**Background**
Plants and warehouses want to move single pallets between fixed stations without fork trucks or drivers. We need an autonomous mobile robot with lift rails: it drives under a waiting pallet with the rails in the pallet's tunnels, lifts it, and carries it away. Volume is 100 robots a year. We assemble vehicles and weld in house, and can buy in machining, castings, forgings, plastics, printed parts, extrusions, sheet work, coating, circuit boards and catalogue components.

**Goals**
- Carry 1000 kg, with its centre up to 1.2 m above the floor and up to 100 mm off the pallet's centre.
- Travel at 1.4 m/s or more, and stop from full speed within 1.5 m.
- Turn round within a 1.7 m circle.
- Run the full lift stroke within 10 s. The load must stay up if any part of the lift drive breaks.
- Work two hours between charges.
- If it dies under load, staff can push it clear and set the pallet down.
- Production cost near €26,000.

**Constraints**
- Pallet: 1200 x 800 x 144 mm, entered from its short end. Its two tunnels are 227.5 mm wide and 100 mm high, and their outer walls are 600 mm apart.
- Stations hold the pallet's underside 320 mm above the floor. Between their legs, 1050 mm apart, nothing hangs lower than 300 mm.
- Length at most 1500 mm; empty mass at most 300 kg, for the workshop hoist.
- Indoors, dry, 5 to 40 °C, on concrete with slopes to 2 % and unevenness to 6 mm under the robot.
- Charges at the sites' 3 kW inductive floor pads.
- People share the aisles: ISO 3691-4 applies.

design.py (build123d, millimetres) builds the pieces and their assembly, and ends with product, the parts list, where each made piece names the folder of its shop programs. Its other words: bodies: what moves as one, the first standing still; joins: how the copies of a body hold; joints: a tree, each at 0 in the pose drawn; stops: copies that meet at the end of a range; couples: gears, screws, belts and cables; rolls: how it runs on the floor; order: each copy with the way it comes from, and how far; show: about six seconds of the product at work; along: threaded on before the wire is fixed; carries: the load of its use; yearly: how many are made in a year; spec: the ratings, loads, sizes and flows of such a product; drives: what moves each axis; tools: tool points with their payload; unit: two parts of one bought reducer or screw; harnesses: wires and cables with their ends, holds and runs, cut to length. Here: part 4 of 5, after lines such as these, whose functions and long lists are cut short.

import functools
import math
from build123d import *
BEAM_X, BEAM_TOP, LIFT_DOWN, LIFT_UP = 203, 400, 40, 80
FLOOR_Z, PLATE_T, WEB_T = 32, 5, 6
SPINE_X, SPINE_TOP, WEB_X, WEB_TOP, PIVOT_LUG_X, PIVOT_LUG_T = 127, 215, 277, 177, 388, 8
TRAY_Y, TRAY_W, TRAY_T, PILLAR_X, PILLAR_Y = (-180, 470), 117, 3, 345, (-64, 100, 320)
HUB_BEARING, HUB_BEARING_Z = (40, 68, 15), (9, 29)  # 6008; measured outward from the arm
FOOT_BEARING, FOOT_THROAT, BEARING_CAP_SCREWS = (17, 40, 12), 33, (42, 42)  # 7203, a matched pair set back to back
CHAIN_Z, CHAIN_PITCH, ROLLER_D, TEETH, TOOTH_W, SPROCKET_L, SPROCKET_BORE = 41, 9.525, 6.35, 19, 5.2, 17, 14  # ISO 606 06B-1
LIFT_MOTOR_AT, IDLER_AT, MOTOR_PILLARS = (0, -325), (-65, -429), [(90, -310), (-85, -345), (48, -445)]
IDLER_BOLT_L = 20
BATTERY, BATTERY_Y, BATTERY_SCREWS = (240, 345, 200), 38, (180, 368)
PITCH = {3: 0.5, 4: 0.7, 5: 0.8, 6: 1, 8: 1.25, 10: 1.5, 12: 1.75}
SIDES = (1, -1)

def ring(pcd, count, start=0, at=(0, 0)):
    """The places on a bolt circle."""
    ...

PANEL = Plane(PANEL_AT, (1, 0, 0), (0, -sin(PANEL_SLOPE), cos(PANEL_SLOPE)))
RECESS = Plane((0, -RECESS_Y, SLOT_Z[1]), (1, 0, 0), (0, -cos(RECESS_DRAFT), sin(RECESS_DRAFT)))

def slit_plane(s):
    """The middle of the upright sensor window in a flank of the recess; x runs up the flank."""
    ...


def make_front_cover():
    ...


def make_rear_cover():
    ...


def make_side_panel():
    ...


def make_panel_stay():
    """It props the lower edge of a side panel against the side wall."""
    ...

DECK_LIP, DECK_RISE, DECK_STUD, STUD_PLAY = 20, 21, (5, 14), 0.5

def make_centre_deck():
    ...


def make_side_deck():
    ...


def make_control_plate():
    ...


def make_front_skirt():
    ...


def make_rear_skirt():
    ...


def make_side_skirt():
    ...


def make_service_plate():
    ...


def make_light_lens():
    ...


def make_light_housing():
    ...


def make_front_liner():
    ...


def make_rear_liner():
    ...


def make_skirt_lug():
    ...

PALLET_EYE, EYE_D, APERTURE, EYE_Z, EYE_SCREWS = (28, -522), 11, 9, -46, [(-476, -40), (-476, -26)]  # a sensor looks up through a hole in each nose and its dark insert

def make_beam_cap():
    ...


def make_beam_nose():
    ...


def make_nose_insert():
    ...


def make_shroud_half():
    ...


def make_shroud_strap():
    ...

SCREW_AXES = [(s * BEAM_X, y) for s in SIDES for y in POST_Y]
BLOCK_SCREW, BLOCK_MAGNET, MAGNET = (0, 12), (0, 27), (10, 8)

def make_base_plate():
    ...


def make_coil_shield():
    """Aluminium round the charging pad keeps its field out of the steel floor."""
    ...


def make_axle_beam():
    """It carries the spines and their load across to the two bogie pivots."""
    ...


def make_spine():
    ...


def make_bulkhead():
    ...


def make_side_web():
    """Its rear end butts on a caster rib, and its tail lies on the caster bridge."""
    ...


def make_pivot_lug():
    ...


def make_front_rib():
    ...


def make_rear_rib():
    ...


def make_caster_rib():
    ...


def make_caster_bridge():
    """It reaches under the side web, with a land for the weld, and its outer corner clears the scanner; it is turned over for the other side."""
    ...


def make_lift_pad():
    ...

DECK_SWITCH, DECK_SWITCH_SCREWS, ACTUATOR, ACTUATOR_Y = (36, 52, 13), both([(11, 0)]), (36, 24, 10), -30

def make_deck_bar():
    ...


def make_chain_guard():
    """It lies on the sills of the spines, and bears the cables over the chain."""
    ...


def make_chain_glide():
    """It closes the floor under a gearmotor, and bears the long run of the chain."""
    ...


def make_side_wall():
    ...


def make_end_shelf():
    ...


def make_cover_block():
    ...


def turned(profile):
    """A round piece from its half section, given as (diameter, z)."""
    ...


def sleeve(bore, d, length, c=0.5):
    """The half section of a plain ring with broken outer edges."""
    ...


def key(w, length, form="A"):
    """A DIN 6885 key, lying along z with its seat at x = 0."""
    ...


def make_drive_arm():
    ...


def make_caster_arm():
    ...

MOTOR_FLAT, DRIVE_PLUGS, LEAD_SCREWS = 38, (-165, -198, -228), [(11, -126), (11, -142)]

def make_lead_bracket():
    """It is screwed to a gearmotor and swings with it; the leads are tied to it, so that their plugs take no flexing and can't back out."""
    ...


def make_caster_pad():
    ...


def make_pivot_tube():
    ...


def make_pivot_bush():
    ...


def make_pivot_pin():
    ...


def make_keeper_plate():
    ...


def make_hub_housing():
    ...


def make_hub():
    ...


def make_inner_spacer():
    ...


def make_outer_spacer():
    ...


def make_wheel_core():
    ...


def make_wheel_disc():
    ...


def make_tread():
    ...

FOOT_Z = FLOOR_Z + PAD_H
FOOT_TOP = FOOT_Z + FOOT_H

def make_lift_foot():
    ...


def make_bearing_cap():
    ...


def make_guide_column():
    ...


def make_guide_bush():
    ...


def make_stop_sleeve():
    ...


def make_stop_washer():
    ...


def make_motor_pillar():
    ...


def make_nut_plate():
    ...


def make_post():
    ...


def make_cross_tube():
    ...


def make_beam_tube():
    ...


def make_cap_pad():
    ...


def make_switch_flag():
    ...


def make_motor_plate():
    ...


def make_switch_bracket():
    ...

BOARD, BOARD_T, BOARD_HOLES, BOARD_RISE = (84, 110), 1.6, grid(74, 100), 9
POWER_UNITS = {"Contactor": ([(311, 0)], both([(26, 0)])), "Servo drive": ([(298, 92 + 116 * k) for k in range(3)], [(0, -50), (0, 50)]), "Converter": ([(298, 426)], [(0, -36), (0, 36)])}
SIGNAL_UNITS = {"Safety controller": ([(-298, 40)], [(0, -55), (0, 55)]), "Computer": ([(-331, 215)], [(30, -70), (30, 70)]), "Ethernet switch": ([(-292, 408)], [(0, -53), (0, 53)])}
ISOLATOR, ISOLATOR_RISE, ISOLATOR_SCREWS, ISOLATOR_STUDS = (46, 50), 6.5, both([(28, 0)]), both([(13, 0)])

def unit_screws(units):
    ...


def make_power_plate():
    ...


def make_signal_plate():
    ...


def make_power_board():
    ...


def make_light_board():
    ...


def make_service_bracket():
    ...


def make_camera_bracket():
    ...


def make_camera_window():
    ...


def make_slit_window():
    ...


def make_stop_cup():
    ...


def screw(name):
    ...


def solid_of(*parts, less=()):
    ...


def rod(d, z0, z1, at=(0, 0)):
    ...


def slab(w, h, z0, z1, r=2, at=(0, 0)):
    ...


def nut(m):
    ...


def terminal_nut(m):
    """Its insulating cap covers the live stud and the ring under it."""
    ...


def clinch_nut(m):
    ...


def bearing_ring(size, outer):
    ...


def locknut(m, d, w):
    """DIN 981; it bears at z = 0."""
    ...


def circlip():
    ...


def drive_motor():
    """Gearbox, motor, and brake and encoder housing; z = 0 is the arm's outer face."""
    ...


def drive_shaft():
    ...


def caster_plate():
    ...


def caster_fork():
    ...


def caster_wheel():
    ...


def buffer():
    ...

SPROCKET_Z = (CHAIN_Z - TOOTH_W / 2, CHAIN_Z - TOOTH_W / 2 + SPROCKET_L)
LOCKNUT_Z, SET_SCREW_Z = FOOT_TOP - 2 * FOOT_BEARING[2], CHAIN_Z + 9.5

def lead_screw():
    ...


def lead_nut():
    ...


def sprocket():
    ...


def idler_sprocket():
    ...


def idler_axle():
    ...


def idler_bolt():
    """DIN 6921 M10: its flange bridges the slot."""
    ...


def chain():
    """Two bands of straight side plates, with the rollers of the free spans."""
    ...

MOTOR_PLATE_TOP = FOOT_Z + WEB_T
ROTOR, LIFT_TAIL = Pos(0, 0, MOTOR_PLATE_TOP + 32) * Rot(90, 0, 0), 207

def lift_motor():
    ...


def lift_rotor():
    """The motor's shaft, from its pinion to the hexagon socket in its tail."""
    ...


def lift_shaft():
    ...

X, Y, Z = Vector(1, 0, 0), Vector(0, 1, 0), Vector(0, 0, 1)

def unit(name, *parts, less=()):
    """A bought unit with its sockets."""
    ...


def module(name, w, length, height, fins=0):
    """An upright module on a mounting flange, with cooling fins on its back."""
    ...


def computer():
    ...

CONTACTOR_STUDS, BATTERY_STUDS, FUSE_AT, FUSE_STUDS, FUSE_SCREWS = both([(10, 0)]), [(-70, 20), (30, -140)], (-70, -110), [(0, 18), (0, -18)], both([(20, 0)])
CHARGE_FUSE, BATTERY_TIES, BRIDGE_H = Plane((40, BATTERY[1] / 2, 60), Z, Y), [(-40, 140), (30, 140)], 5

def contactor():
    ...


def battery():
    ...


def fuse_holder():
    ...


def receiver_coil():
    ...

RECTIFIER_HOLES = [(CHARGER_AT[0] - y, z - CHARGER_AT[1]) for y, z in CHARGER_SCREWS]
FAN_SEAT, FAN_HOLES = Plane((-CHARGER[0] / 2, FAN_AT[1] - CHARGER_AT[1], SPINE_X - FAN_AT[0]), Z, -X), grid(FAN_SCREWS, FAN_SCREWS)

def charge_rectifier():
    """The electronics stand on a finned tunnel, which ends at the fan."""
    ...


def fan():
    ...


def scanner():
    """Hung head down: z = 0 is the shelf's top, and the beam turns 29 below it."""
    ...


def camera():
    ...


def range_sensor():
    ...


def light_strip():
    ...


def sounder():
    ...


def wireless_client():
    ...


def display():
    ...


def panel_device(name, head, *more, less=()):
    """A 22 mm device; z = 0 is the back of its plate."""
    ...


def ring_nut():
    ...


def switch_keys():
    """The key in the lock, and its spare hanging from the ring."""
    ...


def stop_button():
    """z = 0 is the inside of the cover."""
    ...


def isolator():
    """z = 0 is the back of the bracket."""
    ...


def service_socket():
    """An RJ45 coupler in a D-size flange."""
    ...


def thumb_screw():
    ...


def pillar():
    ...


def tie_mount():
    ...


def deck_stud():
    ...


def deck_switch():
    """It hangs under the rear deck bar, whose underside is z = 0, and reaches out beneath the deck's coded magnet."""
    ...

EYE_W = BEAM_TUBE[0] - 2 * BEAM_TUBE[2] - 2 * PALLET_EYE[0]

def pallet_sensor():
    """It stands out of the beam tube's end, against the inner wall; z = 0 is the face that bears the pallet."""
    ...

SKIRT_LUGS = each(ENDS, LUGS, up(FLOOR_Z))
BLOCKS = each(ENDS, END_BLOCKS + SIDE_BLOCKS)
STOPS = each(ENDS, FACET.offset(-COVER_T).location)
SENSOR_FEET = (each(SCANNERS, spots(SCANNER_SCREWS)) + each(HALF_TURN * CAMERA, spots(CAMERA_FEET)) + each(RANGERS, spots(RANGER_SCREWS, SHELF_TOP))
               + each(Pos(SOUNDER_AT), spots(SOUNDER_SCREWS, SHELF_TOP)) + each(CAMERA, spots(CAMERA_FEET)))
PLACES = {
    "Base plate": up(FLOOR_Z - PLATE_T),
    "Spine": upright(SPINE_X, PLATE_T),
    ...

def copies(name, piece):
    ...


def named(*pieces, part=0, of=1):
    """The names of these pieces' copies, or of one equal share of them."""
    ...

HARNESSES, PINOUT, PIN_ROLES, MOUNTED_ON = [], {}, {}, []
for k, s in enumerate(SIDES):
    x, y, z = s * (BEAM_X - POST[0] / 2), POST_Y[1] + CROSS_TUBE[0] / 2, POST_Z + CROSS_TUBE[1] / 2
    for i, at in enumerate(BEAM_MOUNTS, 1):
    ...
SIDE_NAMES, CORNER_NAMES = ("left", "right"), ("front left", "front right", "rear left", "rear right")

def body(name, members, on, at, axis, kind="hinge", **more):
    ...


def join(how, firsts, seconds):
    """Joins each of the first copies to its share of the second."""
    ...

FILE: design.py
for k, axis in enumerate(SCREW_AXES):
    body(f"lift screw {k + 1}", named("Lead screw", "Foot bearing inner", "Screw locknut", part=k, of=4) + named("Sprocket", "Sprocket key", "Set screw", part=k, of=5), "frame", (*axis, FOOT_TOP - FOOT_BEARING[2]), Z)
body("lift motor", ["Lift shaft-1", "Sprocket-5", "Sprocket key-5", "Set screw-5"], "frame", (*LIFT_MOTOR_AT, MOTOR_PLATE_TOP), Z)
body("lift rotor", ["Lift rotor-1"], "frame", PLACES["Lift rotor"][0].position - Y * (LIFT_TAIL / 2), Y)
body("idler", ["Idler sprocket-1"], "frame", (*IDLER_AT, CHAIN_Z), Z)

# MIG fillet welds on frame, bogies and carriage; the lift pads are bolted down through their holes, and welded on the faces that look away from the chain
join("weld", named("Axle beam", "Spine", "Bulkhead", "Side web", "Pivot lug", "Front rib", "Rear rib", "Caster rib", "Lift pad"), ["Base plate-1"])
for k in range(2):
    join("weld", named("Caster rib", part=k, of=2), named("Caster bridge"))
    ribs = named("Front rib", "Rear rib", part=k, of=2)
    join("weld", named("Axle beam", "Bulkhead", "Deck bar", "Chain guard") + ribs, [f"Spine-{k + 1}"])
    join("weld", named("Axle beam") + ribs + [f"Caster rib-{k + 1}", f"Caster bridge-{k + 1}"], [f"Side web-{k + 1}"])
    join("weld", ["Axle beam-1"], [f"Pivot lug-{k + 1}"])
for first, second in (("Drive arm", "Pivot tube"), ("Caster arm", "Pivot tube"), ("Caster pad", "Caster arm"), ("Post", "Nut plate"), ("Post", "Beam tube"), ("Cap pad", "Beam tube")):
    join("weld", named(first), named(second))
join("weld", ["Post-1", "Post-3", "Post-2", "Post-4"], named("Cross tube"))
join("weld", ["Switch flag-1"], ["Cross tube-1"])
# Stud welds under the caps and decks, and spot welds on the skirts
for first, second in (("Nose stud", "Beam cap"), ("Centre deck stud", "Centre deck"), ("Side deck stud", "Side deck")):
    join("weld", named(first), named(second))
SKIRTS = ["Front skirt-1", "Front skirt-1", "Side skirt-1", "Side skirt-2", "Rear skirt-1", "Rear skirt-1", "Side skirt-3", "Side skirt-4"]
join("weld", named("Skirt lug"), SKIRTS)
join("weld", ["Service bracket-1"], ["Front skirt-1"])
POWER_NUTS = len(unit_screws(POWER_UNITS))
TRAYS, TRAY_NUTS = ["Power plate-1", "Signal plate-1"], [named("Unit nut")[:POWER_NUTS], named("Unit nut")[POWER_NUTS:]]
SHELF_NUTS = [[name for name, place in zip(named("Sensor nut"), SENSOR_FEET) if s * place.position.Y < 0] for s in SIDES]
for firsts, seconds in ((named("Pivot bush"), named("Pivot tube")), (named("Shroud nut"), named("Shroud half")), (named("Wall nut"), named("Side wall")), (named("Service nut"), named("Service bracket")),
                        (named("Liner nut"), named("Skirt lug")), (SHELF_NUTS[0], ["End shelf-1"]), (SHELF_NUTS[1], ["End shelf-2"]),
                        (named("Board standoff"), TRAYS), (TRAY_NUTS[0], TRAYS[:1]), (TRAY_NUTS[1], TRAYS[1:])):
    join("press", firsts, seconds)
join("snap", named("Tie mount"), MOUNTED_ON)
COVERS = ["Front cover-1", "Side panel-1", "Rear cover-1", "Side panel-2"]


def on_cover(piece, k):
    """The blocks, or their magnets, of one cover: four along its top, and the two feet of an end cover."""
    tops, feet = named(piece)[:len(BLOCKS)], named(piece)[len(BLOCKS):]
    return tops[4 * k:4 * k + 4] + (feet[k:k + 2] if k % 2 == 0 else [])


for k, cover in enumerate(COVERS):
    join("glue", on_cover("Cover block", k), [cover])
join("overmould", named("Tread"), named("Wheel core"))  # polyurethane rubber, 92 Shore A, cured on the blasted and primed rim
for first, seconds in (("Buffer", named("Drive arm")), ("Nose insert", named("Beam nose")), ("Panel stay", COVERS[1::2]), ("Deck magnet", named("Cover block")), ("Stop cup", COVERS[::2]), ("Camera window", COVERS[:1]), ("Slit window", COVERS[:1]),
                       ("Light housing", SKIRTS[::4]), ("Light lens", named("Light housing")), ("Light strip", named("Light housing")), ("Coded magnet", named("Centre deck"))):
    join("glue", named(first), seconds)
for name, place in zip(named("Deck magnet"), BLOCKS):
    join("magnet", ["Centre deck-1" if abs(place.position.X) < BEAM_X else f"Side deck-{1 + (place.position.X < 0)}"], [name])
join("magnet", named("Deck magnet")[len(BLOCKS):], named("End shelf"))


# ---------------------------------------------------------------- order of assembly
def put(what, way=Z, travel=300, **more):
    return {"put": [what] if isinstance(what, str) else what, **({} if more else {"from": way, "travel": travel}), **more}


def group(name, steps, way=Z, travel=300, **more):
    """A sub-assembly that is built aside, and the step that puts it."""
    return [{"group": name, "steps": steps}, put("@" + name, way, travel, **more)]

def bogie_steps(k):
    out, side, mine = X * SIDES[k], SIDE_NAMES[k], lambda *pieces: named(*pieces, part=k, of=2)
    bearings = [named("Hub bearing outer", "Hub bearing inner", part=2 * k + i, of=4) for i in range(2)]
    hub = [put(mine("Hub housing")), put(bearings[1], -out, 70), put(mine("Outer spacer", "Inner spacer")[:2], -out, 60), put(bearings[0], -out, 50), put(mine("Circlip"), -out, 30), put(mine("Hub"), out, 80),
           put(mine("Inner spacer")[1], -out, 40), put(mine("Hub locknut"), -out, 40)]
    motor = [put(mine("Drive motor", "Drive shaft")), put(mine("Drive key"), Y * SIDES[k], 60)]
    bogie = [put(mine("Pivot tube")), put(mine("Caster arm"), -out, 90), put(mine("Drive arm"), out, 50), put(mine("Caster pad"), -Z, 100), put(mine("Pivot bush")[0], -out, 40), put(mine("Pivot bush")[1], out, 40), put(mine("Buffer"), out, 30),
             *group(f"{side} hub", hub, out, 60), put(mine("Housing screw"), out, 70), *group(f"{side} gearmotor", motor, -out, 80), put(mine("Gearbox screw"), -out, 250),
             put(mine("Lead bracket"), -Y, 40), put(mine("Lead bracket screw"), -Y, 80), *caster_steps(k)]
    return [*group(f"{side} bogie", bogie), put(mine("Pivot pin", "Stop pin"), out, 220), put(mine("Keeper plate")), put(mine("Keeper screw"), -out, 30)]


def caster_steps(k):
    return [put(named("Caster plate", "Caster fork", "Caster wheel", part=k, of=4), -Z, 160), put(named("Caster bolt", part=k, of=4), Z, 60),
            *(put(named("Caster nut", part=2 * k + i, of=8), path=[(0, 0, -13), (0, -20 * s, 0)]) for i, s in enumerate(SIDES))]


def sprocket_steps(k):
    return [put(f"Sprocket key-{k + 1}", X, 20), put(f"Sprocket-{k + 1}", -Z, 40), put(f"Set screw-{k + 1}", -X, 30)]


def jack_steps(k):
    mine = lambda *pieces: named(*pieces, part=k, of=4)
    foot = [put(mine("Lift foot")), *(put(named("Foot bearing outer", "Foot bearing inner", part=2 * k + i, of=8), Z, 40) for i in range(2)), put(mine("Bearing cap"), Z, 30), put(mine("Bearing cap screw"), Z, 30),
            put(mine("Guide column"), Z, 60), put(f"Stop washer-{k + 1}", -Z, 30), put(f"Column screw-{k + 1}", -Z, 40), put(mine("Stop sleeve"))]
    return [put(mine("Guide bush"), -Z, 80), put(mine("Bush screw"), -Z, 40), put(mine("Lead screw", "Lead nut"), -Z, 160), put(mine("Lead nut screw"), -Z, 150),
            *group(f"foot {k + 1}", foot, -Z, 200), put(mine("Screw locknut"), -Z, 40), *sprocket_steps(k), put(f"Stop washer-{k + 5}", Y, 60), put(f"Column screw-{k + 5}", Z, 130)]


def beam_steps(k):
    steps = [put(f"Beam cap-{k + 1}"), put(named("Nose stud", part=k, of=2), -Z, 60)]
    for i in (2 * k, 2 * k + 1):
        steps += [*group(f"nose {i + 1}", [put(f"Beam nose-{i + 1}"), put(f"Nose insert-{i + 1}", Z, 20)], -Z, 70), put(named("Nose nut", part=i, of=4), -Z, 60)]
    for i in (2 * k, 2 * k + 1):
        steps += group(f"shroud half {i + 1}", [put(f"Shroud half-{i + 1}"), put(named("Shroud nut", part=i, of=4), -Z, 20)], -Z, 70)
    return [*steps, put(named("Shroud screw", part=k, of=2), Z, 30), put(named("Shroud strap", part=k, of=2), -Z, 170), *(put(named("Strap screw", part=2 * k + i, of=4), -Y * s, 20) for i, s in enumerate(SIDES))]


def lug_steps(k, way):
    return group(f"lug {k + 1}", [put(f"Skirt lug-{k + 1}"), put(f"Liner nut-{k + 1}", path=[(0, 0, -10), tuple(SKIRT_LUGS[k].y_axis.direction * 50)])], way, 80)


def skirt_steps(k):
    end, inward = ("front", "rear")[k], Y * SIDES[k]
    steps = [put(SKIRTS[4 * k]), *(step for i in range(4) for step in lug_steps(8 * k + i, inward))]
    if end == "front":
        steps += [*group("service bracket", [put("Service bracket-1"), put(named("Service nut"), Y, 50)], Y, 60), put("Isolator-1", Z, 80), put(named("Isolator screw"), -Y, 60),
                  put(named("Service socket", "Rescue socket"), -Y, 100), put(named("Ring nut")[5:], Y, 60), put(named("Socket screw"), -Y, 60), put(named("Socket nut"), Y, 60)]
    for i, s in zip((2 * k + 1, 2 * k + 2), SIDES):
        way = (inward - X * s * SIDES[k]).normalized()
        steps += [*group(f"light {i}", [put(f"Light housing-{i}"), put(f"Light strip-{i}", -inward, 160)], way, 25), put(f"Light lens-{i}", -way, 30)]
    sides = [step for i, s in enumerate(SIDES) for step in group(f"side skirt {2 * k + i + 1}", [put(f"Side skirt-{2 * k + i + 1}"), *lug_steps(8 * k + 2 * i + 4, Z), *lug_steps(8 * k + 2 * i + 5, Z)], X * s * SIDES[k], 80)]
    return [*group(f"{end} skirt", steps, -inward, 200), *sides]


def cover_steps(k):
    turn, steps = SIDES[k // 2], [put(COVERS[k])]
    steps += [put(on_cover("Cover block", k), -Z, 30), put(on_cover("Deck magnet", k), -Z, 30)]
    if k % 2:
        steps += [put(named("Panel stay", part=k // 2, of=2), -X * turn, 70)]
    else:
        facet, n = STOPS[k // 2].z_axis.direction, k // 2 + 1
        steps += [put(f"Stop cup-{n}", -facet, 40), put(f"Stop button-{n}", facet, 80), put(f"Ring nut-{n + 3}", -facet, 40)]
    if k == 0:
        face = PANEL.z_dir
        panel = [put("Control plate-1"), put(named("Power button", "Reset button"), face, 50), put(named("Key switch", "Keys"), face, 50), put(named("Ring nut")[:3], -face, 50), put("Display-1", -face, 30), put(named("Control plate screw")[4:], face, 20)]
        steps += [put("Camera window-1", -RECESS.z_dir, 20), *(put(f"Slit window-{i + 1}", slit_plane(s).z_dir, 10) for i, s in enumerate(SIDES)),
                  *group("control panel", panel, face, 60), put(named("Control plate screw")[:4], face, 20), put(named("Control plate nut"), -face, 20)]
    return group(COVERS[k].lower(), steps, X * turn if k % 2 else Z, 200)


def deck_steps(deck, k, of, way, *more):
    steps = [put(f"{deck}-{k + 1}"), put(named(f"{deck} stud", part=k, of=of), -Z, 30), *more]
    return group(f"{deck.lower()} {k + 1}", steps, path=[(0, 0, DECK_RISE), way])


CARRIAGE = [put(named("Nut plate")), put(named("Post")), put(named("Cross tube")), put("Switch flag-1"), put(named("Beam tube")), put(named("Cap pad")),
            *(put(named("Pallet sensor")[k::2], -Y * s, 40) for k, s in enumerate(SIDES)), *(put(named("Pallet sensor screw", part=k, of=2), -X * s, 20) for k, s in enumerate(SIDES)),
            *(put(name, place.z_axis.direction, 15) for name, place in zip(named("Tie mount"), PLACES["Tie mount"]))]
LIFT_DRIVE = [put("Motor plate-1"), put(named("Lift motor", "Lift shaft", "Lift rotor"), Z, 60), put(named("Lift motor screw"), -Z, 40), *sprocket_steps(4), put(named("Idler axle", "Idler sprocket"), -Z, 30), put("Idler bolt-1", Z, 90)]
END_SWITCHES = [put("Switch bracket-1"), put(named("End switch"), -Y, 50), put(named("Switch nut")[:2], -Y, 40), put(named("Switch nut")[2:], Y, 50)]
# Every screw and locknut of hubs, wheels, casters, keepers and lift goes in with medium threadlocker.
# The frame lies on an assembly stand, open from below. Feet, bushes and lead nuts float on their screws, which lines them up, and are tightened
# with the beams at carrying height, where a key fits under the nut plates; the screws are levelled before the chain is closed.
ORDER = [
    put("Base plate-1"), *(put(named(piece)) for piece in ("Lift pad", "Axle beam", "Spine")), put(named("Chain guard"), path=[(0, 0, 10), (800, 0, 0)]),
    *(put(named(piece)) for piece in ("Front rib", "Rear rib", "Caster rib", "Caster bridge", "Side web", "Bulkhead", "Deck bar")), put(named("Pivot lug")), put(named("Chain glide")), put(named("Glide screw")),
    *bogie_steps(0), *bogie_steps(1), *caster_steps(2), *caster_steps(3),
    put("Deck switch-1", -Z, 30), put(named("Deck switch screw"), -Z, 300),
    put("Receiver coil-1", path=[(0, 0, 40), (0, -200, 0), (0, 0, 300)]), put(named("Coil screw")), put("Coil shield-1", -Z, 20), put(named("Shield screw"), -Z, 20),
    *group("rectifier", [put("Charge rectifier-1"), put("Fan-1", Y, 40), put(named("Fan screw"), Y, 50)], path=[(0, -120, 0), (0, 0, 300)]), put(named("Rectifier screw"), X, 40),
    *group("lift drive", LIFT_DRIVE + [put(named("Motor pillar"), -Z, 40), put(named("Motor pillar screw")[3:], Z, 90)], path=[(0, 0, 70), (0, 80, 0), (0, 0, 300)]), put(named("Motor pillar screw")[:3], -Z, 40),
    *group("lift", CARRIAGE + [step for k in range(4) for step in jack_steps(k)]), put(named("Foot screw"), -Z, 60), put("Chain-1", in_place="threaded"),
    *group("end switches", END_SWITCHES), put(named("Switch bracket screw"), path=[(60, 0, 0), (0, 0, 200)]),
    *group("battery", [put("Battery-1"), put("Main fuse-1"), put(named("Fuse screw")[:2]), put("Charge fuse-1", Y, 40), put(named("Fuse screw")[2:], Y, 40)]), put(named("Battery screw")), put(named("Pillar")),
    *(step for k, plate in enumerate(TRAYS) for step in group(plate.lower(), [put(plate), put(TRAY_NUTS[k] + named("Board standoff", part=k, of=2), -Z, 30)])), put(named("Pillar screw")),
    put(named(*POWER_UNITS, *SIGNAL_UNITS, "Power board", "Light board")), put(named("Unit screw", "Board screw")),
    *(step for k, s in enumerate(SIDES) for step in group(f"side wall {k + 1}", [put(f"Side wall-{k + 1}"), put(named("Wall nut", part=k, of=2), -Z, 20)], X * s, 120)), put(named("Wall screw")),
    *skirt_steps(0), *skirt_steps(1), put(named("Skirt screw")), put("Front liner-1", -Y, 600), put("Rear liner-1", Y, 600), put(named("Liner screw")),
    *(step for k in range(2) for step in group(f"shelf {k + 1}", [put(f"End shelf-{k + 1}"), put(SHELF_NUTS[k], -Z, 20)])), put(named("Shelf screw")),
    *group("camera", [put("Camera bracket-1"), put("Camera-1", -Y, 30), put(named("Camera screw"), Y, 30)]),
    put(named("Scanner", "Range sensor", "Sounder", "Wireless client")), put(named("Sensor screw")),
    *(step for k, s in enumerate(SIDES) for step in (*group(f"wheel {k + 1}", [put(f"Wheel core-{k + 1}"), put(f"Tread-{k + 1}", X * s, 60)], X * s, 100), put(f"Wheel disc-{k + 1}", X * s, 40), put(named("Wheel screw", part=k, of=2), X * s, 40))),
    put(named("Battery nut") + named("Terminal nut", of=3) + named("Terminal nut", part=2, of=3), Z, 20), put(named("Terminal nut", part=1, of=3), path=[(0, 110, 0), (0, 0, 300)]),
    put(named("Isolator nut"), path=[(0, 35, 0), (0, 0, 300)]),
    *(step for k in (0, 2, 1, 3) for step in cover_steps(k)), put(named("Cover screw"), Z, 40),
    *group("left beam", beam_steps(0)), *group("right beam", beam_steps(1)), put(named("Cap screw"), Z, 40),
    *deck_steps("Centre deck", 0, 1, (0, 1200, 0), put("Coded magnet-1", -Z, 30)), *deck_steps("Side deck", 0, 2, (220, 0, 0)), *deck_steps("Side deck", 1, 2, (-220, 0, 0)),
    put("Service plate-1", -Y, 40), put(named("Service screw"), -Y, 40),
]

# ---------------------------------------------------------------- materials, finishes and bought units
S235, S355, C45, DC01, ALU = "mild steel S235", "structural steel S355", "steel C45", "steel DC01", "aluminium 5052-H32"
OILED_BRONZE = "sintered bronze"  # oil-impregnated cored bar: the bushes need no greasing
FRAME, GREY, WHITE, SHELL, DARK, ZINC, BLACKENED = "#18181a paint", "#b9b5a6 paint", "#f3f0e8 paint", "#f3f0e8 plastic", "#141416 plastic", "zinc steel", "blackened steel"
DRIVE_UNIT = "servo gearmotor 48 V 750 W, planetary 20:1, with 3 Nm emergency brake and two encoders"
LIFT_UNIT = "servo gearmotor 48 V 600 W, right-angle gearbox 16:1, with 2 Nm brake, multi-turn absolute encoder and hand-winding socket"
LEAD_SCREW, IDLER = "trapezoidal lead screw Tr 24 x 5, self-locking, with greased bronze flange nut, wipers and machined end", "idler sprocket 06B-1, 19 teeth, on its ball-bearing axle"
HUB_BEARING_NAME, FOOT_BEARING_NAME = "ball bearing 6008-2RS, 40 x 68 x 15", "angular contact ball bearing 7203-2RS, 17 x 40 x 12, universally matched, light preload"
CASTER, KEY_SWITCH = "twin-wheel swivel castor, polyurethane wheels 100 x 40, 700 kg at 4 km/h, 600 kg at 6 km/h", "key switch 22 mm, 24 V, with two keys"
FUSE_NAME, DECK_STUD_NAME = "MIDI fuse 70 A 58 V in its holder", "plain weld stud 5 x 14"


def made(folder, material, finish):
    return {"folder": folder, "material": material, "finish": finish}


def bought(name, finish, grams, threads=(), **more):
    return {"bought": name, "finish": finish, "grams": grams, **({"threads": threads} if threads else {}), **more}


def thread(is_male, d, start, end, pitch=None):
    return {"male": is_male, "d": d, "pitch": pitch or PITCH[d], "from": start, "to": end}


def male(d, z0, z1, pitch=None):
    return [thread(True, d, (0, 0, z0), (0, 0, z1), pitch)]


def studs(points, d, z0, z1):
    return [thread(True, d, (x, y, z0), (x, y, z1)) for x, y in points]


def tapped(points, d, z0, z1, pitch=None):
    return [thread(False, d, (x, y, z0), (x, y, z1), pitch) for x, y in points]


if __name__ == "__main__":
    assembly = Compound(children=[
        *copies("Base plate", make_base_plate()),  # Base plate
        *copies("Spine", make_spine()),  # Spine
        *copies("Axle beam", make_axle_beam()),  # Axle beam
        *copies("Bulkhead", make_bulkhead()),  # Bulkhead
        *copies("Side web", make_side_web()),  # Side web
        *copies("Pivot lug", make_pivot_lug()),  # Pivot lug
        *copies("Front rib", make_front_rib()),  # Front rib
        *copies("Rear rib", make_rear_rib()),  # Rear rib
        *copies("Caster rib", make_caster_rib()),  # Caster rib
        *copies("Caster bridge", make_caster_bridge()),  # Caster bridge
        *copies("Lift pad", make_lift_pad()),  # Lift pad
        *copies("Deck bar", make_deck_bar()),  # Deck bar
        *copies("Chain guard", make_chain_guard()),  # Chain guard
        *copies("Chain glide", make_chain_glide()),  # Chain glide
        *copies("Glide screw", screw("ISO7380 M4x6")),  # Glide screw
        *copies("Drive arm", make_drive_arm()),  # Drive arm
        *copies("Caster arm", make_caster_arm()),  # Caster arm
        *copies("Caster pad", make_caster_pad()),  # Caster pad
        *copies("Pivot tube", make_pivot_tube()),  # Pivot tube
        *copies("Pivot bush", make_pivot_bush()),  # Pivot bush
        *copies("Pivot pin", make_pivot_pin()),  # Pivot pin
        *copies("Stop pin", make_pivot_pin()),  # Stop pin
        *copies("Keeper plate", make_keeper_plate()),  # Keeper plate
        *copies("Keeper screw", screw("ISO4762 M6x10")),  # Keeper screw
        *copies("Buffer", buffer()),  # Buffer
        *copies("Hub housing", make_hub_housing()),  # Hub housing
        *copies("Housing screw", screw("ISO4762 M8x20")),  # Housing screw
        *copies("Hub bearing outer", bearing_ring(HUB_BEARING, True)),  # Hub bearing outer
        *copies("Hub bearing inner", bearing_ring(HUB_BEARING, False)),  # Hub bearing inner
        *copies("Inner spacer", make_inner_spacer()),  # Inner spacer
        *copies("Outer spacer", make_outer_spacer()),  # Outer spacer
        *copies("Circlip", circlip()),  # Circlip
        *copies("Hub", make_hub()),  # Hub
        *copies("Hub locknut", locknut(40, 58, 9)),  # Hub locknut
        *copies("Drive motor", drive_motor()),  # Drive motor
        *copies("Lead bracket", make_lead_bracket()),  # Lead bracket
        *copies("Lead bracket screw", screw("ISO7380 M4x8")),  # Lead bracket screw
        *copies("Drive shaft", drive_shaft()),  # Drive shaft
        *copies("Drive key", key(6, 28)),  # Drive key
        *copies("Gearbox screw", screw("ISO4762 M6x20")),  # Gearbox screw
        *copies("Wheel core", make_wheel_core()),  # Wheel core
        *copies("Tread", make_tread()),  # Tread
        *copies("Wheel disc", make_wheel_disc()),  # Wheel disc
        *copies("Wheel screw", screw("ISO7380 M6x20")),  # Wheel screw
        *copies("Caster plate", caster_plate()),  # Caster plate
        *copies("Caster fork", caster_fork()),  # Caster fork
        *copies("Caster wheel", caster_wheel()),  # Caster wheel
        *copies("Caster bolt", screw("ISO4017 M10x30")),  # Caster bolt
        *copies("Caster nut", nut(10)),  # Caster nut
        *copies("Lift foot", make_lift_foot()),  # Lift foot
        *copies("Foot screw", screw("ISO7380 M8x40")),  # Foot screw
        *copies("Foot bearing outer", bearing_ring(FOOT_BEARING, True)),  # Foot bearing outer
        *copies("Foot bearing inner", bearing_ring(FOOT_BEARING, False)),  # Foot bearing inner
        *copies("Bearing cap", make_bearing_cap()),  # Bearing cap
        *copies("Bearing cap screw", screw("ISO4762 M5x12")),  # Bearing cap screw
        *copies("Lead screw", lead_screw()),  # Lead screw
        *copies("Lead nut", lead_nut()),  # Lead nut
        *copies("Lead nut screw", screw("ISO4762 M6x20")),  # Lead nut screw
        *copies("Screw locknut", locknut(17, 28, 5)),  # Screw locknut
        *copies("Sprocket", sprocket()),  # Sprocket
        *copies("Sprocket key", key(5, 16, "B")),  # Sprocket key
        *copies("Set screw", screw("ISO4026 M5x8")),  # Set screw
        *copies("Guide column", make_guide_column()),  # Guide column
        *copies("Guide bush", make_guide_bush()),  # Guide bush
        *copies("Bush screw", screw("ISO4762 M5x16")),  # Bush screw
        *copies("Stop sleeve", make_stop_sleeve()),  # Stop sleeve
        *copies("Stop washer", make_stop_washer()),  # Stop washer
        *copies("Column screw", screw("ISO10642 M8x20")),  # Column screw
        *copies("Motor pillar", make_motor_pillar()),  # Motor pillar
        *copies("Motor pillar screw", screw("ISO7380 M8x16")),  # Motor pillar screw
        *copies("Motor plate", make_motor_plate()),  # Motor plate
        *copies("Lift motor", lift_motor()),  # Lift motor
        *copies("Lift shaft", lift_shaft()),  # Lift shaft
        *copies("Lift rotor", lift_rotor()),  # Lift rotor
        *copies("Lift motor screw", screw("ISO4762 M5x16")),  # Lift motor screw
        *copies("Idler axle", idler_axle()),  # Idler axle
        *copies("Idler sprocket", idler_sprocket()),  # Idler sprocket
        *copies("Idler bolt", idler_bolt()),  # Idler bolt
        *copies("Chain", chain()),  # Chain
        *copies("Nut plate", make_nut_plate()),  # Nut plate
        *copies("Post", make_post()),  # Post
        *copies("Cross tube", make_cross_tube()),  # Cross tube
        *copies("Beam tube", make_beam_tube()),  # Beam tube
        *copies("Cap pad", make_cap_pad()),  # Cap pad
        *copies("Switch flag", make_switch_flag()),  # Switch flag
        *copies("Pallet sensor", pallet_sensor()),  # Pallet sensor
        *copies("Pallet sensor screw", screw("ISO7380 M3x8")),  # Pallet sensor screw
        *copies("Tie mount", tie_mount()),  # Tie mount
        *copies("Switch bracket", make_switch_bracket()),  # Switch bracket
        *copies("Switch bracket screw", screw("ISO7380 M5x8")),  # Switch bracket screw
        *copies("End switch", unit("End switch", rod(12, -14, 18))),  # End switch
        *copies("Switch nut", nut(12)),  # Switch nut
        *copies("Beam cap", make_beam_cap()),  # Beam cap
        *copies("Cap screw", screw("ISO10642 M6x12")),  # Cap screw
        *copies("Beam nose", make_beam_nose()),  # Beam nose
        *copies("Nose insert", make_nose_insert()),  # Nose insert
        *copies("Nose stud", turned([(0, -12), (4, -12), (5, -11.5), (5, -1), (6.5, -1), (6.5, 0), (0, 0)])),  # Nose stud
        *copies("Nose nut", solid_of(nut(5), turned(sleeve(5, 11.8, 1, 0.2)))),  # Nose nut
        *copies("Shroud half", make_shroud_half()),  # Shroud half
        *copies("Shroud nut", clinch_nut(4)),  # Shroud nut
        *copies("Shroud screw", screw("ISO10642 M4x10")),  # Shroud screw
        *copies("Shroud strap", make_shroud_strap()),  # Shroud strap
        *copies("Strap screw", screw("ISO7380 M3x6")),  # Strap screw
        *copies("Battery", battery()),  # Battery
        *copies("Battery screw", screw("ISO7380 M5x8")),  # Battery screw
        *copies("Main fuse", fuse_holder()),  # Main fuse
        *copies("Charge fuse", fuse_holder()),  # Charge fuse
        *copies("Fuse screw", screw("ISO7380 M4x8")),  # Fuse screw
        *copies("Receiver coil", receiver_coil()),  # Receiver coil
        *copies("Coil screw", screw("ISO7380 M5x10")),  # Coil screw
        *copies("Coil shield", make_coil_shield()),  # Coil shield
        *copies("Shield screw", screw("ISO7380 M4x6")),  # Shield screw
        *copies("Charge rectifier", charge_rectifier()),  # Charge rectifier
        *copies("Fan", fan()),  # Fan
        *copies("Fan screw", screw("ISO7380 M4x40")),  # Fan screw
        *copies("Rectifier screw", screw("ISO7380 M5x12")),  # Rectifier screw
        *copies("Pillar", pillar()),  # Pillar
        *copies("Pillar screw", screw("ISO7380 M5x10")),  # Pillar screw
        *copies("Power plate", make_power_plate()),  # Power plate
        *copies("Signal plate", make_signal_plate()),  # Signal plate
        *copies("Unit nut", clinch_nut(4)),  # Unit nut
        *copies("Unit screw", screw("ISO7380 M4x8")),  # Unit screw
        *copies("Board standoff", turned(sleeve(3, 4.2, TRAY_T + BOARD_RISE, 0.1))),  # Board standoff
        *copies("Board screw", screw("ISO7380 M3x6")),  # Board screw
        *copies("Power board", make_power_board()),  # Power board
        *copies("Light board", make_light_board()),  # Light board
        *copies("Contactor", contactor()),  # Contactor
        *copies("Battery nut", terminal_nut(6)),  # Battery nut
        *copies("Terminal nut", terminal_nut(5)),  # Terminal nut
        *copies("Servo drive", module("Servo drive", 40, 90, 84, 9)),  # Servo drive
        *copies("Converter", module("Converter", 40, 62, 84, 6)),  # Converter
        *copies("Safety controller", module("Safety controller", 40, 100, 84)),  # Safety controller
        *copies("Computer", computer()),  # Computer
        *copies("Ethernet switch", module("Ethernet switch", 28, 96, 84)),  # Ethernet switch
        *copies("Side wall", make_side_wall()),  # Side wall
        *copies("Wall nut", clinch_nut(4)),  # Wall nut
        *copies("Wall screw", screw("ISO7380 M5x8")),  # Wall screw
        *copies("Front skirt", make_front_skirt()),  # Front skirt
        *copies("Rear skirt", make_rear_skirt()),  # Rear skirt
        *copies("Side skirt", make_side_skirt()),  # Side skirt
        *copies("Skirt lug", make_skirt_lug()),  # Skirt lug
        *copies("Skirt screw", screw("ISO7380 M5x8")),  # Skirt screw
        *copies("Liner nut", clinch_nut(4)),  # Liner nut
        *copies("Light lens", make_light_lens()),  # Light lens
        *copies("Light housing", make_light_housing()),  # Light housing
        *copies("Light strip", light_strip()),  # Light strip
        *copies("Service bracket", make_service_bracket()),  # Service bracket
        *copies("Service nut", clinch_nut(5)),  # Service nut
        *copies("Service plate", make_service_plate()),  # Service plate
        *copies("Service screw", thumb_screw()),  # Service screw
        *copies("Isolator", isolator()),  # Isolator
        *copies("Isolator screw", screw("ISO7380 M4x10")),  # Isolator screw
        *copies("Isolator nut", terminal_nut(8)),  # Isolator nut
        *copies("Service socket", service_socket()),  # Service socket
        *copies("Rescue socket", panel_device("Rescue socket", [(26, 0), (25, 3), (0, 3)], less=[rod(14, -8, 6)])),  # Rescue socket
        *copies("Socket screw", screw("ISO7380 M3x8")),  # Socket screw
        *copies("Socket nut", nut(3)),  # Socket nut
        *copies("Front liner", make_front_liner()),  # Front liner
        *copies("Rear liner", make_rear_liner()),  # Rear liner
        *copies("Liner screw", screw("ISO10642 M4x8")),  # Liner screw
        *copies("End shelf", make_end_shelf()),  # End shelf
        *copies("Shelf screw", screw("ISO7380 M5x8")),  # Shelf screw
        *copies("Scanner", scanner()),  # Scanner
        *copies("Camera bracket", make_camera_bracket()),  # Camera bracket
        *copies("Camera", camera()),  # Camera
        *copies("Camera screw", screw("ISO7380 M3x8")),  # Camera screw
        *copies("Range sensor", range_sensor()),  # Range sensor
        *copies("Sounder", sounder()),  # Sounder
        *copies("Wireless client", wireless_client()),  # Wireless client
        *copies("Sensor screw", screw("ISO7380 M4x8")),  # Sensor screw
        *copies("Sensor nut", clinch_nut(4)),  # Sensor nut
        *copies("Front cover", make_front_cover()),  # Front cover
        *copies("Rear cover", make_rear_cover()),  # Rear cover
        *copies("Side panel", make_side_panel()),  # Side panel
        *copies("Panel stay", make_panel_stay()),  # Panel stay
        *copies("Cover block", make_cover_block()),  # Cover block
        *copies("Cover screw", screw("ISO10642 M4x12")),  # Cover screw
        *copies("Deck magnet", solid_of(rod(MAGNET[0], 0, MAGNET[1]))),  # Deck magnet
        *copies("Centre deck", make_centre_deck()),  # Centre deck
        *copies("Side deck", make_side_deck()),  # Side deck
        *copies("Centre deck stud", deck_stud()),  # Centre deck stud
        *copies("Side deck stud", deck_stud()),  # Side deck stud
        *copies("Deck switch", deck_switch()),  # Deck switch
        *copies("Deck switch screw", screw("ISO7380 M4x20")),  # Deck switch screw
        *copies("Coded magnet", solid_of(slab(*ACTUATOR[:2], -ACTUATOR[2], 0, 3))),  # Coded magnet
        *copies("Camera window", make_camera_window()),  # Camera window
        *copies("Slit window", make_slit_window()),  # Slit window
        *copies("Stop cup", make_stop_cup()),  # Stop cup
        *copies("Stop button", stop_button()),  # Stop button
        *copies("Control plate", make_control_plate()),  # Control plate
        *copies("Control plate screw", screw("ISO7380 M3x8")),  # Control plate screw
        *copies("Control plate nut", nut(3)),  # Control plate nut
        *copies("Display", display()),  # Display
        *copies("Power button", panel_device("Power button", [(27, 0), (26, 3), (20, 3), (20, 2), (18, 2), (18, 3.5), (0, 3.5)], less=[slab(13, 5, 4.5, 6, 1)])),  # Power button
        *copies("Key switch", panel_device("Key switch", [(28, 0), (27, 3), (20, 4), (19, 9), (0, 9)], less=[slab(2, 7, 0, 12, 0)])),  # Key switch
        *copies("Keys", switch_keys()),  # Keys
        *copies("Reset button", panel_device("Reset button", [(30, 0), (30, 5, 2), (16, 9, 14), (0, 9)])),  # Reset button
        *copies("Ring nut", ring_nut()),  # Ring nut
    ])

product = {
    "name": "Autonomous pallet robot with two lift beams",
    "yearly": 100,
    "pieces": {
        "Base plate": made("base_plate", S355, FRAME),
        "Spine": made("spine", S355, FRAME),
        "Axle beam": made("axle_beam", S355, FRAME),
        "Bulkhead": made("bulkhead", S235, FRAME),
        "Side web": made("side_web", S355, FRAME),
        "Pivot lug": made("pivot_lug", S355, FRAME),
        "Front rib": made("front_rib", S355, FRAME),
        "Rear rib": made("rear_rib", S355, FRAME),
        "Caster rib": made("caster_rib", S355, FRAME),
        "Caster bridge": made("caster_bridge", S355, FRAME),
        "Lift pad": made("lift_pad", S235, FRAME),
        "Deck bar": made("deck_bar", S355, FRAME),
        "Chain guard": made("chain_guard", S235, FRAME),
        "Chain glide": made("chain_glide", "PP", DARK),
        "Glide screw": {"bought": "ISO7380 M4x6"},
        "Drive arm": made("drive_arm", S355, FRAME),
        "Caster arm": made("caster_arm", S355, FRAME),
        "Caster pad": made("caster_pad", S355, FRAME),
        "Pivot tube": made("pivot_tube", S355, FRAME),
        "Pivot bush": made("pivot_bush", OILED_BRONZE, "bronze"),
        "Pivot pin": made("pivot_pin", "hardened shaft steel", "steel"),
        "Stop pin": made("pivot_pin", "hardened shaft steel", "steel"),
        "Keeper plate": made("keeper_plate", S235, ZINC),
        "Keeper screw": {"bought": "ISO4762 M6x10"},
        "Buffer": bought("polyurethane bush 40 x 50 x 15, 92 Shore A", "black rubber", 11),
        "Hub housing": made("hub_housing", C45, BLACKENED),
        "Housing screw": {"bought": "ISO4762 M8x20"},
        "Hub bearing outer": bought(HUB_BEARING_NAME, "steel", 130),
        "Hub bearing inner": bought(HUB_BEARING_NAME, "steel", 65),
        "Inner spacer": made("inner_spacer", C45, BLACKENED),
        "Outer spacer": made("outer_spacer", C45, BLACKENED),
        "Circlip": bought("circlip DIN 472 68 x 2.5", BLACKENED, 19, flexible=True, material="spring steel"),
        "Hub": made("hub", C45, BLACKENED),
        "Hub locknut": bought("locknut KM8, M40 x 1.5", "steel", 85, tapped([(0, 0)], 40, 0, -9, 1.5)),
        "Drive motor": bought(DRIVE_UNIT, "dark grey paint", 5900, [thread(False, 4, (-MOTOR_FLAT, *p), (8 - MOTOR_FLAT, *p)) for p in LEAD_SCREWS]),
        "Lead bracket": made("lead_bracket", DC01, ZINC),
        "Lead bracket screw": {"bought": "ISO7380 M4x8"},
        "Drive shaft": bought(DRIVE_UNIT, "steel", 300),
        "Drive key": bought("parallel key DIN 6885 A 6 x 6 x 28", "steel", 8),
        "Gearbox screw": {"bought": "ISO4762 M6x20"},
        "Wheel core": made("wheel_core", "cast iron", "#2a2724 paint"),
        "Tread": made("tread", "rubber", "#b5811f plastic"),
        "Wheel disc": made("wheel_disc", DC01, ZINC),
        "Wheel screw": {"bought": "ISO7380 M6x20", "finish": ZINC},
        "Caster plate": bought(CASTER, ZINC, 800),
        "Caster fork": bought(CASTER, ZINC, 1000),
        "Caster wheel": bought(CASTER, "#3a3632 plastic", 650),
        "Caster bolt": {"bought": "ISO4017 M10x30"},
        "Caster nut": {"bought": "ISO4032 M10"},
        "Lift foot": made("lift_foot", "aluminium 6061-T6", "aluminium"),
        "Foot screw": {"bought": "ISO7380 M8x40"},
        "Foot bearing outer": bought(FOOT_BEARING_NAME, "steel", 45),
        "Foot bearing inner": bought(FOOT_BEARING_NAME, "steel", 20),
        "Bearing cap": made("bearing_cap", S235, ZINC),
        "Bearing cap screw": {"bought": "ISO4762 M5x12"},
        "Lead screw": bought(LEAD_SCREW, "steel", 660, male(17, LOCKNUT_Z + 2, SPROCKET_Z[1], 1)),
        "Lead nut": bought(LEAD_SCREW, "bronze", 420),
        "Lead nut screw": {"bought": "ISO4762 M6x20"},
        "Screw locknut": bought("locknut KM3, M17 x 1", "steel", 13, tapped([(0, 0)], 17, 0, -5, 1)),
        "Sprocket": bought("sprocket 06B-1, 19 teeth, finished to order: hub 32 x 17, bore 14 with keyway", BLACKENED, 150, [thread(False, 5, (-16, 0, SET_SCREW_Z), (-7, 0, SET_SCREW_Z))]),
        "Sprocket key": bought("parallel key DIN 6885 B 5 x 5 x 16", "steel", 3),
        "Set screw": {"bought": "ISO4026 M5x8"},
        "Guide column": made("guide_column", "hardened shaft steel", "steel"),
        "Guide bush": made("guide_bush", OILED_BRONZE, "bronze"),
        "Bush screw": {"bought": "ISO4762 M5x16"},
        "Stop sleeve": made("stop_sleeve", C45, BLACKENED),
        "Stop washer": made("stop_washer", C45, BLACKENED),
        "Column screw": {"bought": "ISO10642 M8x20"},
        "Motor pillar": made("motor_pillar", C45, BLACKENED),
        "Motor pillar screw": {"bought": "ISO7380 M8x16"},
        "Motor plate": made("motor_plate", S355, ZINC),
        "Lift motor": bought(LIFT_UNIT, "dark grey paint", 3820, tapped(ring(70, 4, 45), 5, MOTOR_PLATE_TOP, MOTOR_PLATE_TOP + 12)),
        "Lift shaft": bought(LIFT_UNIT, "steel", 140),
        "Lift rotor": bought(LIFT_UNIT, "steel", 130),
        "Lift motor screw": {"bought": "ISO4762 M5x16"},
        "Idler axle": bought(IDLER, "steel", 60, tapped([(0, 0)], 10, FOOT_Z, CHAIN_Z - 6)),
        "Idler sprocket": bought(IDLER, BLACKENED, 120),
        "Idler bolt": bought(f"flange bolt DIN 6921 M10 x {IDLER_BOLT_L}, class 8.8", ZINC, 26, male(10, 0, -IDLER_BOLT_L)),
        "Chain": bought("roller chain 06B-1, closed by a connecting link", BLACKENED, 1050),
        "Nut plate": made("nut_plate", S355, FRAME),
        "Post": made("post", S235, FRAME),
        "Cross tube": made("cross_tube", S235, FRAME),
        "Beam tube": made("beam_tube", S235, FRAME),
        "Cap pad": made("cap_pad", S235, FRAME),
        "Switch flag": made("switch_flag", S235, FRAME),
        "Pallet sensor": bought("infrared proximity sensor 24 V PNP with background suppression", DARK, 35, [thread(False, 3, (-EYE_W / 2, *p), (EYE_W / 2, *p)) for p in EYE_SCREWS]),
        "Pallet sensor screw": {"bought": "ISO7380 M3x8"},
        "Tie mount": bought("push-in cable tie mount with fir-tree stem, for a 6.5 hole", DARK, 1, material="PA6"),
        "Switch bracket": made("switch_bracket", S235, ZINC),
        "Switch bracket screw": {"bought": "ISO7380 M5x8"},
        "End switch": bought("inductive proximity sensor M12 x 1, 24 V PNP, normally closed, 4 mm range, M8 socket", "nickel", 30, male(12, 18, -24, 1)),
        "Switch nut": {"bought": "ISO4035 M12x1"},
        "Beam cap": made("beam_cap", S235, GREY),
        "Cap screw": {"bought": "ISO10642 M6x12", "finish": ZINC},
        "Beam nose": made("beam_nose", "ABS", "#b9b5a6 plastic"),
        "Nose insert": made("nose_insert", "acrylic", "#26241f plastic"),
        "Nose stud": bought("weld stud ISO 13918 PT M5 x 12", "steel", 2, male(5, -1.5, -12), material=S235),
        "Nose nut": bought("flange nut DIN 6923 M5", ZINC, 2, tapped([(0, 0)], 5, 0, 4.7)),
        "Shroud half": made("shroud_half", DC01, WHITE),
        "Shroud nut": {"bought": "CLINCH M4"},
        "Shroud screw": {"bought": "ISO10642 M4x10", "finish": ZINC},
        "Shroud strap": made("shroud_strap", S235, WHITE),
        "Strap screw": {"bought": "ISO7380 M3x6"},
        "Battery": bought("LiFePO4 battery 48 V 40 Ah with BMS protection, thermistors, charge port and remote on-off input", "#27405e paint", 22000, tapped([(FUSE_AT[0] + x, FUSE_AT[1]) for x, _ in FUSE_SCREWS], 4, BATTERY[2], BATTERY[2] - 10) + studs(BATTERY_STUDS, 6, BATTERY[2] + 12, BATTERY[2] + 22)
                          + [thread(False, 4, *(tuple(CHARGE_FUSE.from_local_coords((*p, z))) for z in (0, -10))) for p in FUSE_SCREWS]),
        "Battery screw": {"bought": "ISO7380 M5x8"},
        "Main fuse": bought(FUSE_NAME, DARK, 50, studs(FUSE_STUDS, 5, 12, 22)),
        "Charge fuse": bought(FUSE_NAME, DARK, 50, studs(FUSE_STUDS, 5, 12, 22)),
        "Fuse screw": {"bought": "ISO7380 M4x8"},
        "Receiver coil": bought("inductive charging receiver pad 3 kW", DARK, 2200),
        "Coil screw": {"bought": "ISO7380 M5x10"},
        "Coil shield": made("coil_shield", ALU, "aluminium"),
        "Shield screw": {"bought": "ISO7380 M4x6"},
        "Charge rectifier": bought("inductive charging rectifier unit 3 kW, 58 V 52 A, with CAN, finned heat sink and monitored fan output", "aluminium", 3100,
                                   tapped(RECTIFIER_HOLES, 5, 0, 12) + [thread(False, 4, *(tuple(FAN_SEAT.from_local_coords((*p, z))) for z in (0, -12))) for p in FAN_HOLES]),
        "Fan": bought("axial fan 60 x 60 x 32, 24 V 7 W, 70 m3/h, with tacho lead", DARK, 100),
        "Fan screw": {"bought": "ISO7380 M4x40"},
        "Rectifier screw": {"bought": "ISO7380 M5x12"},
        "Pillar": bought("hexagon spacer M5 x 145, male and female", ZINC, 95, male(5, 0, -PLATE_T) + tapped([(0, 0)], 5, WEB_TOP - FLOOR_Z, WEB_TOP - FLOOR_Z - 14)),
        "Pillar screw": {"bought": "ISO7380 M5x10"},
        "Power plate": made("power_plate", ALU, "aluminium"),
        "Signal plate": made("signal_plate", ALU, "aluminium"),
        "Unit nut": {"bought": "CLINCH M4"},
        "Unit screw": {"bought": "ISO7380 M4x8"},
        "Board standoff": {"bought": "STANDOFF M3x12"},
        "Board screw": {"bought": "ISO7380 M3x6"},
        "Power board": made("power_board", "FR4", "green"),
        "Light board": made("light_board", "FR4", "green"),
        "Contactor": bought("DC contactor 100 A, coil 24 V with suppressor and mirror contact", DARK, 190, studs(CONTACTOR_STUDS, 5, 50, 60)),
        "Battery nut": bought("insulated terminal nut M6", DARK, 4, tapped([(0, 0)], 6, 0, 10)),
        "Terminal nut": bought("insulated terminal nut M5", "#c0281e plastic", 3, tapped([(0, 0)], 5, 0, 10)),
        "Servo drive": bought("servo drive 48 V, 20 A rated, 60 A peak, with CAN, STO, halt and limit inputs", "#30343a paint", 450),
        "Converter": bought("DC-DC converter 48 V to 24 V 8 A", "aluminium", 350),
        "Safety controller": bought("safety controller 24 V with two encoder inputs, speed monitoring, three two-pole brake outputs of 1 A, field switching and CAN, PL d", "#e8c21a plastic", 300),
        "Computer": bought("fanless computer 24 V 25 W with CAN", "aluminium", 750),
        "Ethernet switch": bought("Ethernet hub, five ports, 24 V", "#3d5f7a paint", 250),
        "Side wall": made("side_wall", DC01, FRAME),
        "Wall nut": {"bought": "CLINCH M4"},
        "Wall screw": {"bought": "ISO7380 M5x8"},
        "Front skirt": made("front_skirt", DC01, GREY),
        "Rear skirt": made("rear_skirt", DC01, GREY),
        "Side skirt": made("side_skirt", DC01, GREY),
        "Skirt lug": made("skirt_lug", DC01, GREY),
        "Skirt screw": {"bought": "ISO7380 M5x8"},
        "Liner nut": {"bought": "CLINCH M4"},
        "Light lens": made("light_lens", "acrylic", "#f4eeff plastic"),
        "Light housing": made("light_housing", "PETG", "white plastic"),
        "Light strip": bought("flexible addressable RGB LED strip 24 V 3 W, self-adhesive", "white plastic", 8),
        "Service bracket": made("service_bracket", DC01, GREY),
        "Service nut": {"bought": "CLINCH M5"},
        "Service plate": made("service_plate", DC01, GREY),
        "Service screw": bought("panel screw M5 x 8 with 19 mm head", "black paint", 8, male(5, 0, -8)),
        "Isolator": bought("battery isolator switch 58 V 100 A, with two-hole flange and M8 studs", "#c0281e plastic", 180, tapped(ISOLATOR_SCREWS, 4, 0, -8) + studs(ISOLATOR_STUDS, 8, -ISOLATOR[1], -ISOLATOR[1] - 10)),
        "Isolator screw": {"bought": "ISO7380 M4x10"},
        "Isolator nut": bought("insulated terminal nut M8", "#c0281e plastic", 8, tapped([(0, 0)], 8, 0, 10)),
        "Service socket": bought("RJ45 panel coupler, D size", "nickel", 25),
        "Rescue socket": bought("panel socket 22 mm, six poles, 24 V 3 A", DARK, 20, male(22, 0, -26, 1)),
        "Socket screw": {"bought": "ISO7380 M3x8"},
        "Socket nut": {"bought": "ISO4032 M3"},
        "Front liner": made("front_liner", "ABS", DARK),
        "Rear liner": made("rear_liner", "ABS", DARK),
        "Liner screw": {"bought": "ISO10642 M4x8"},
        "End shelf": made("end_shelf", S235, FRAME),
        "Shelf screw": {"bought": "ISO7380 M5x8"},
        "Scanner": bought("safety laser scanner 275 degrees, 24 V 4 W, four switched fields", "#17171f plastic", 670),
        "Camera bracket": made("camera_bracket", DC01, FRAME),
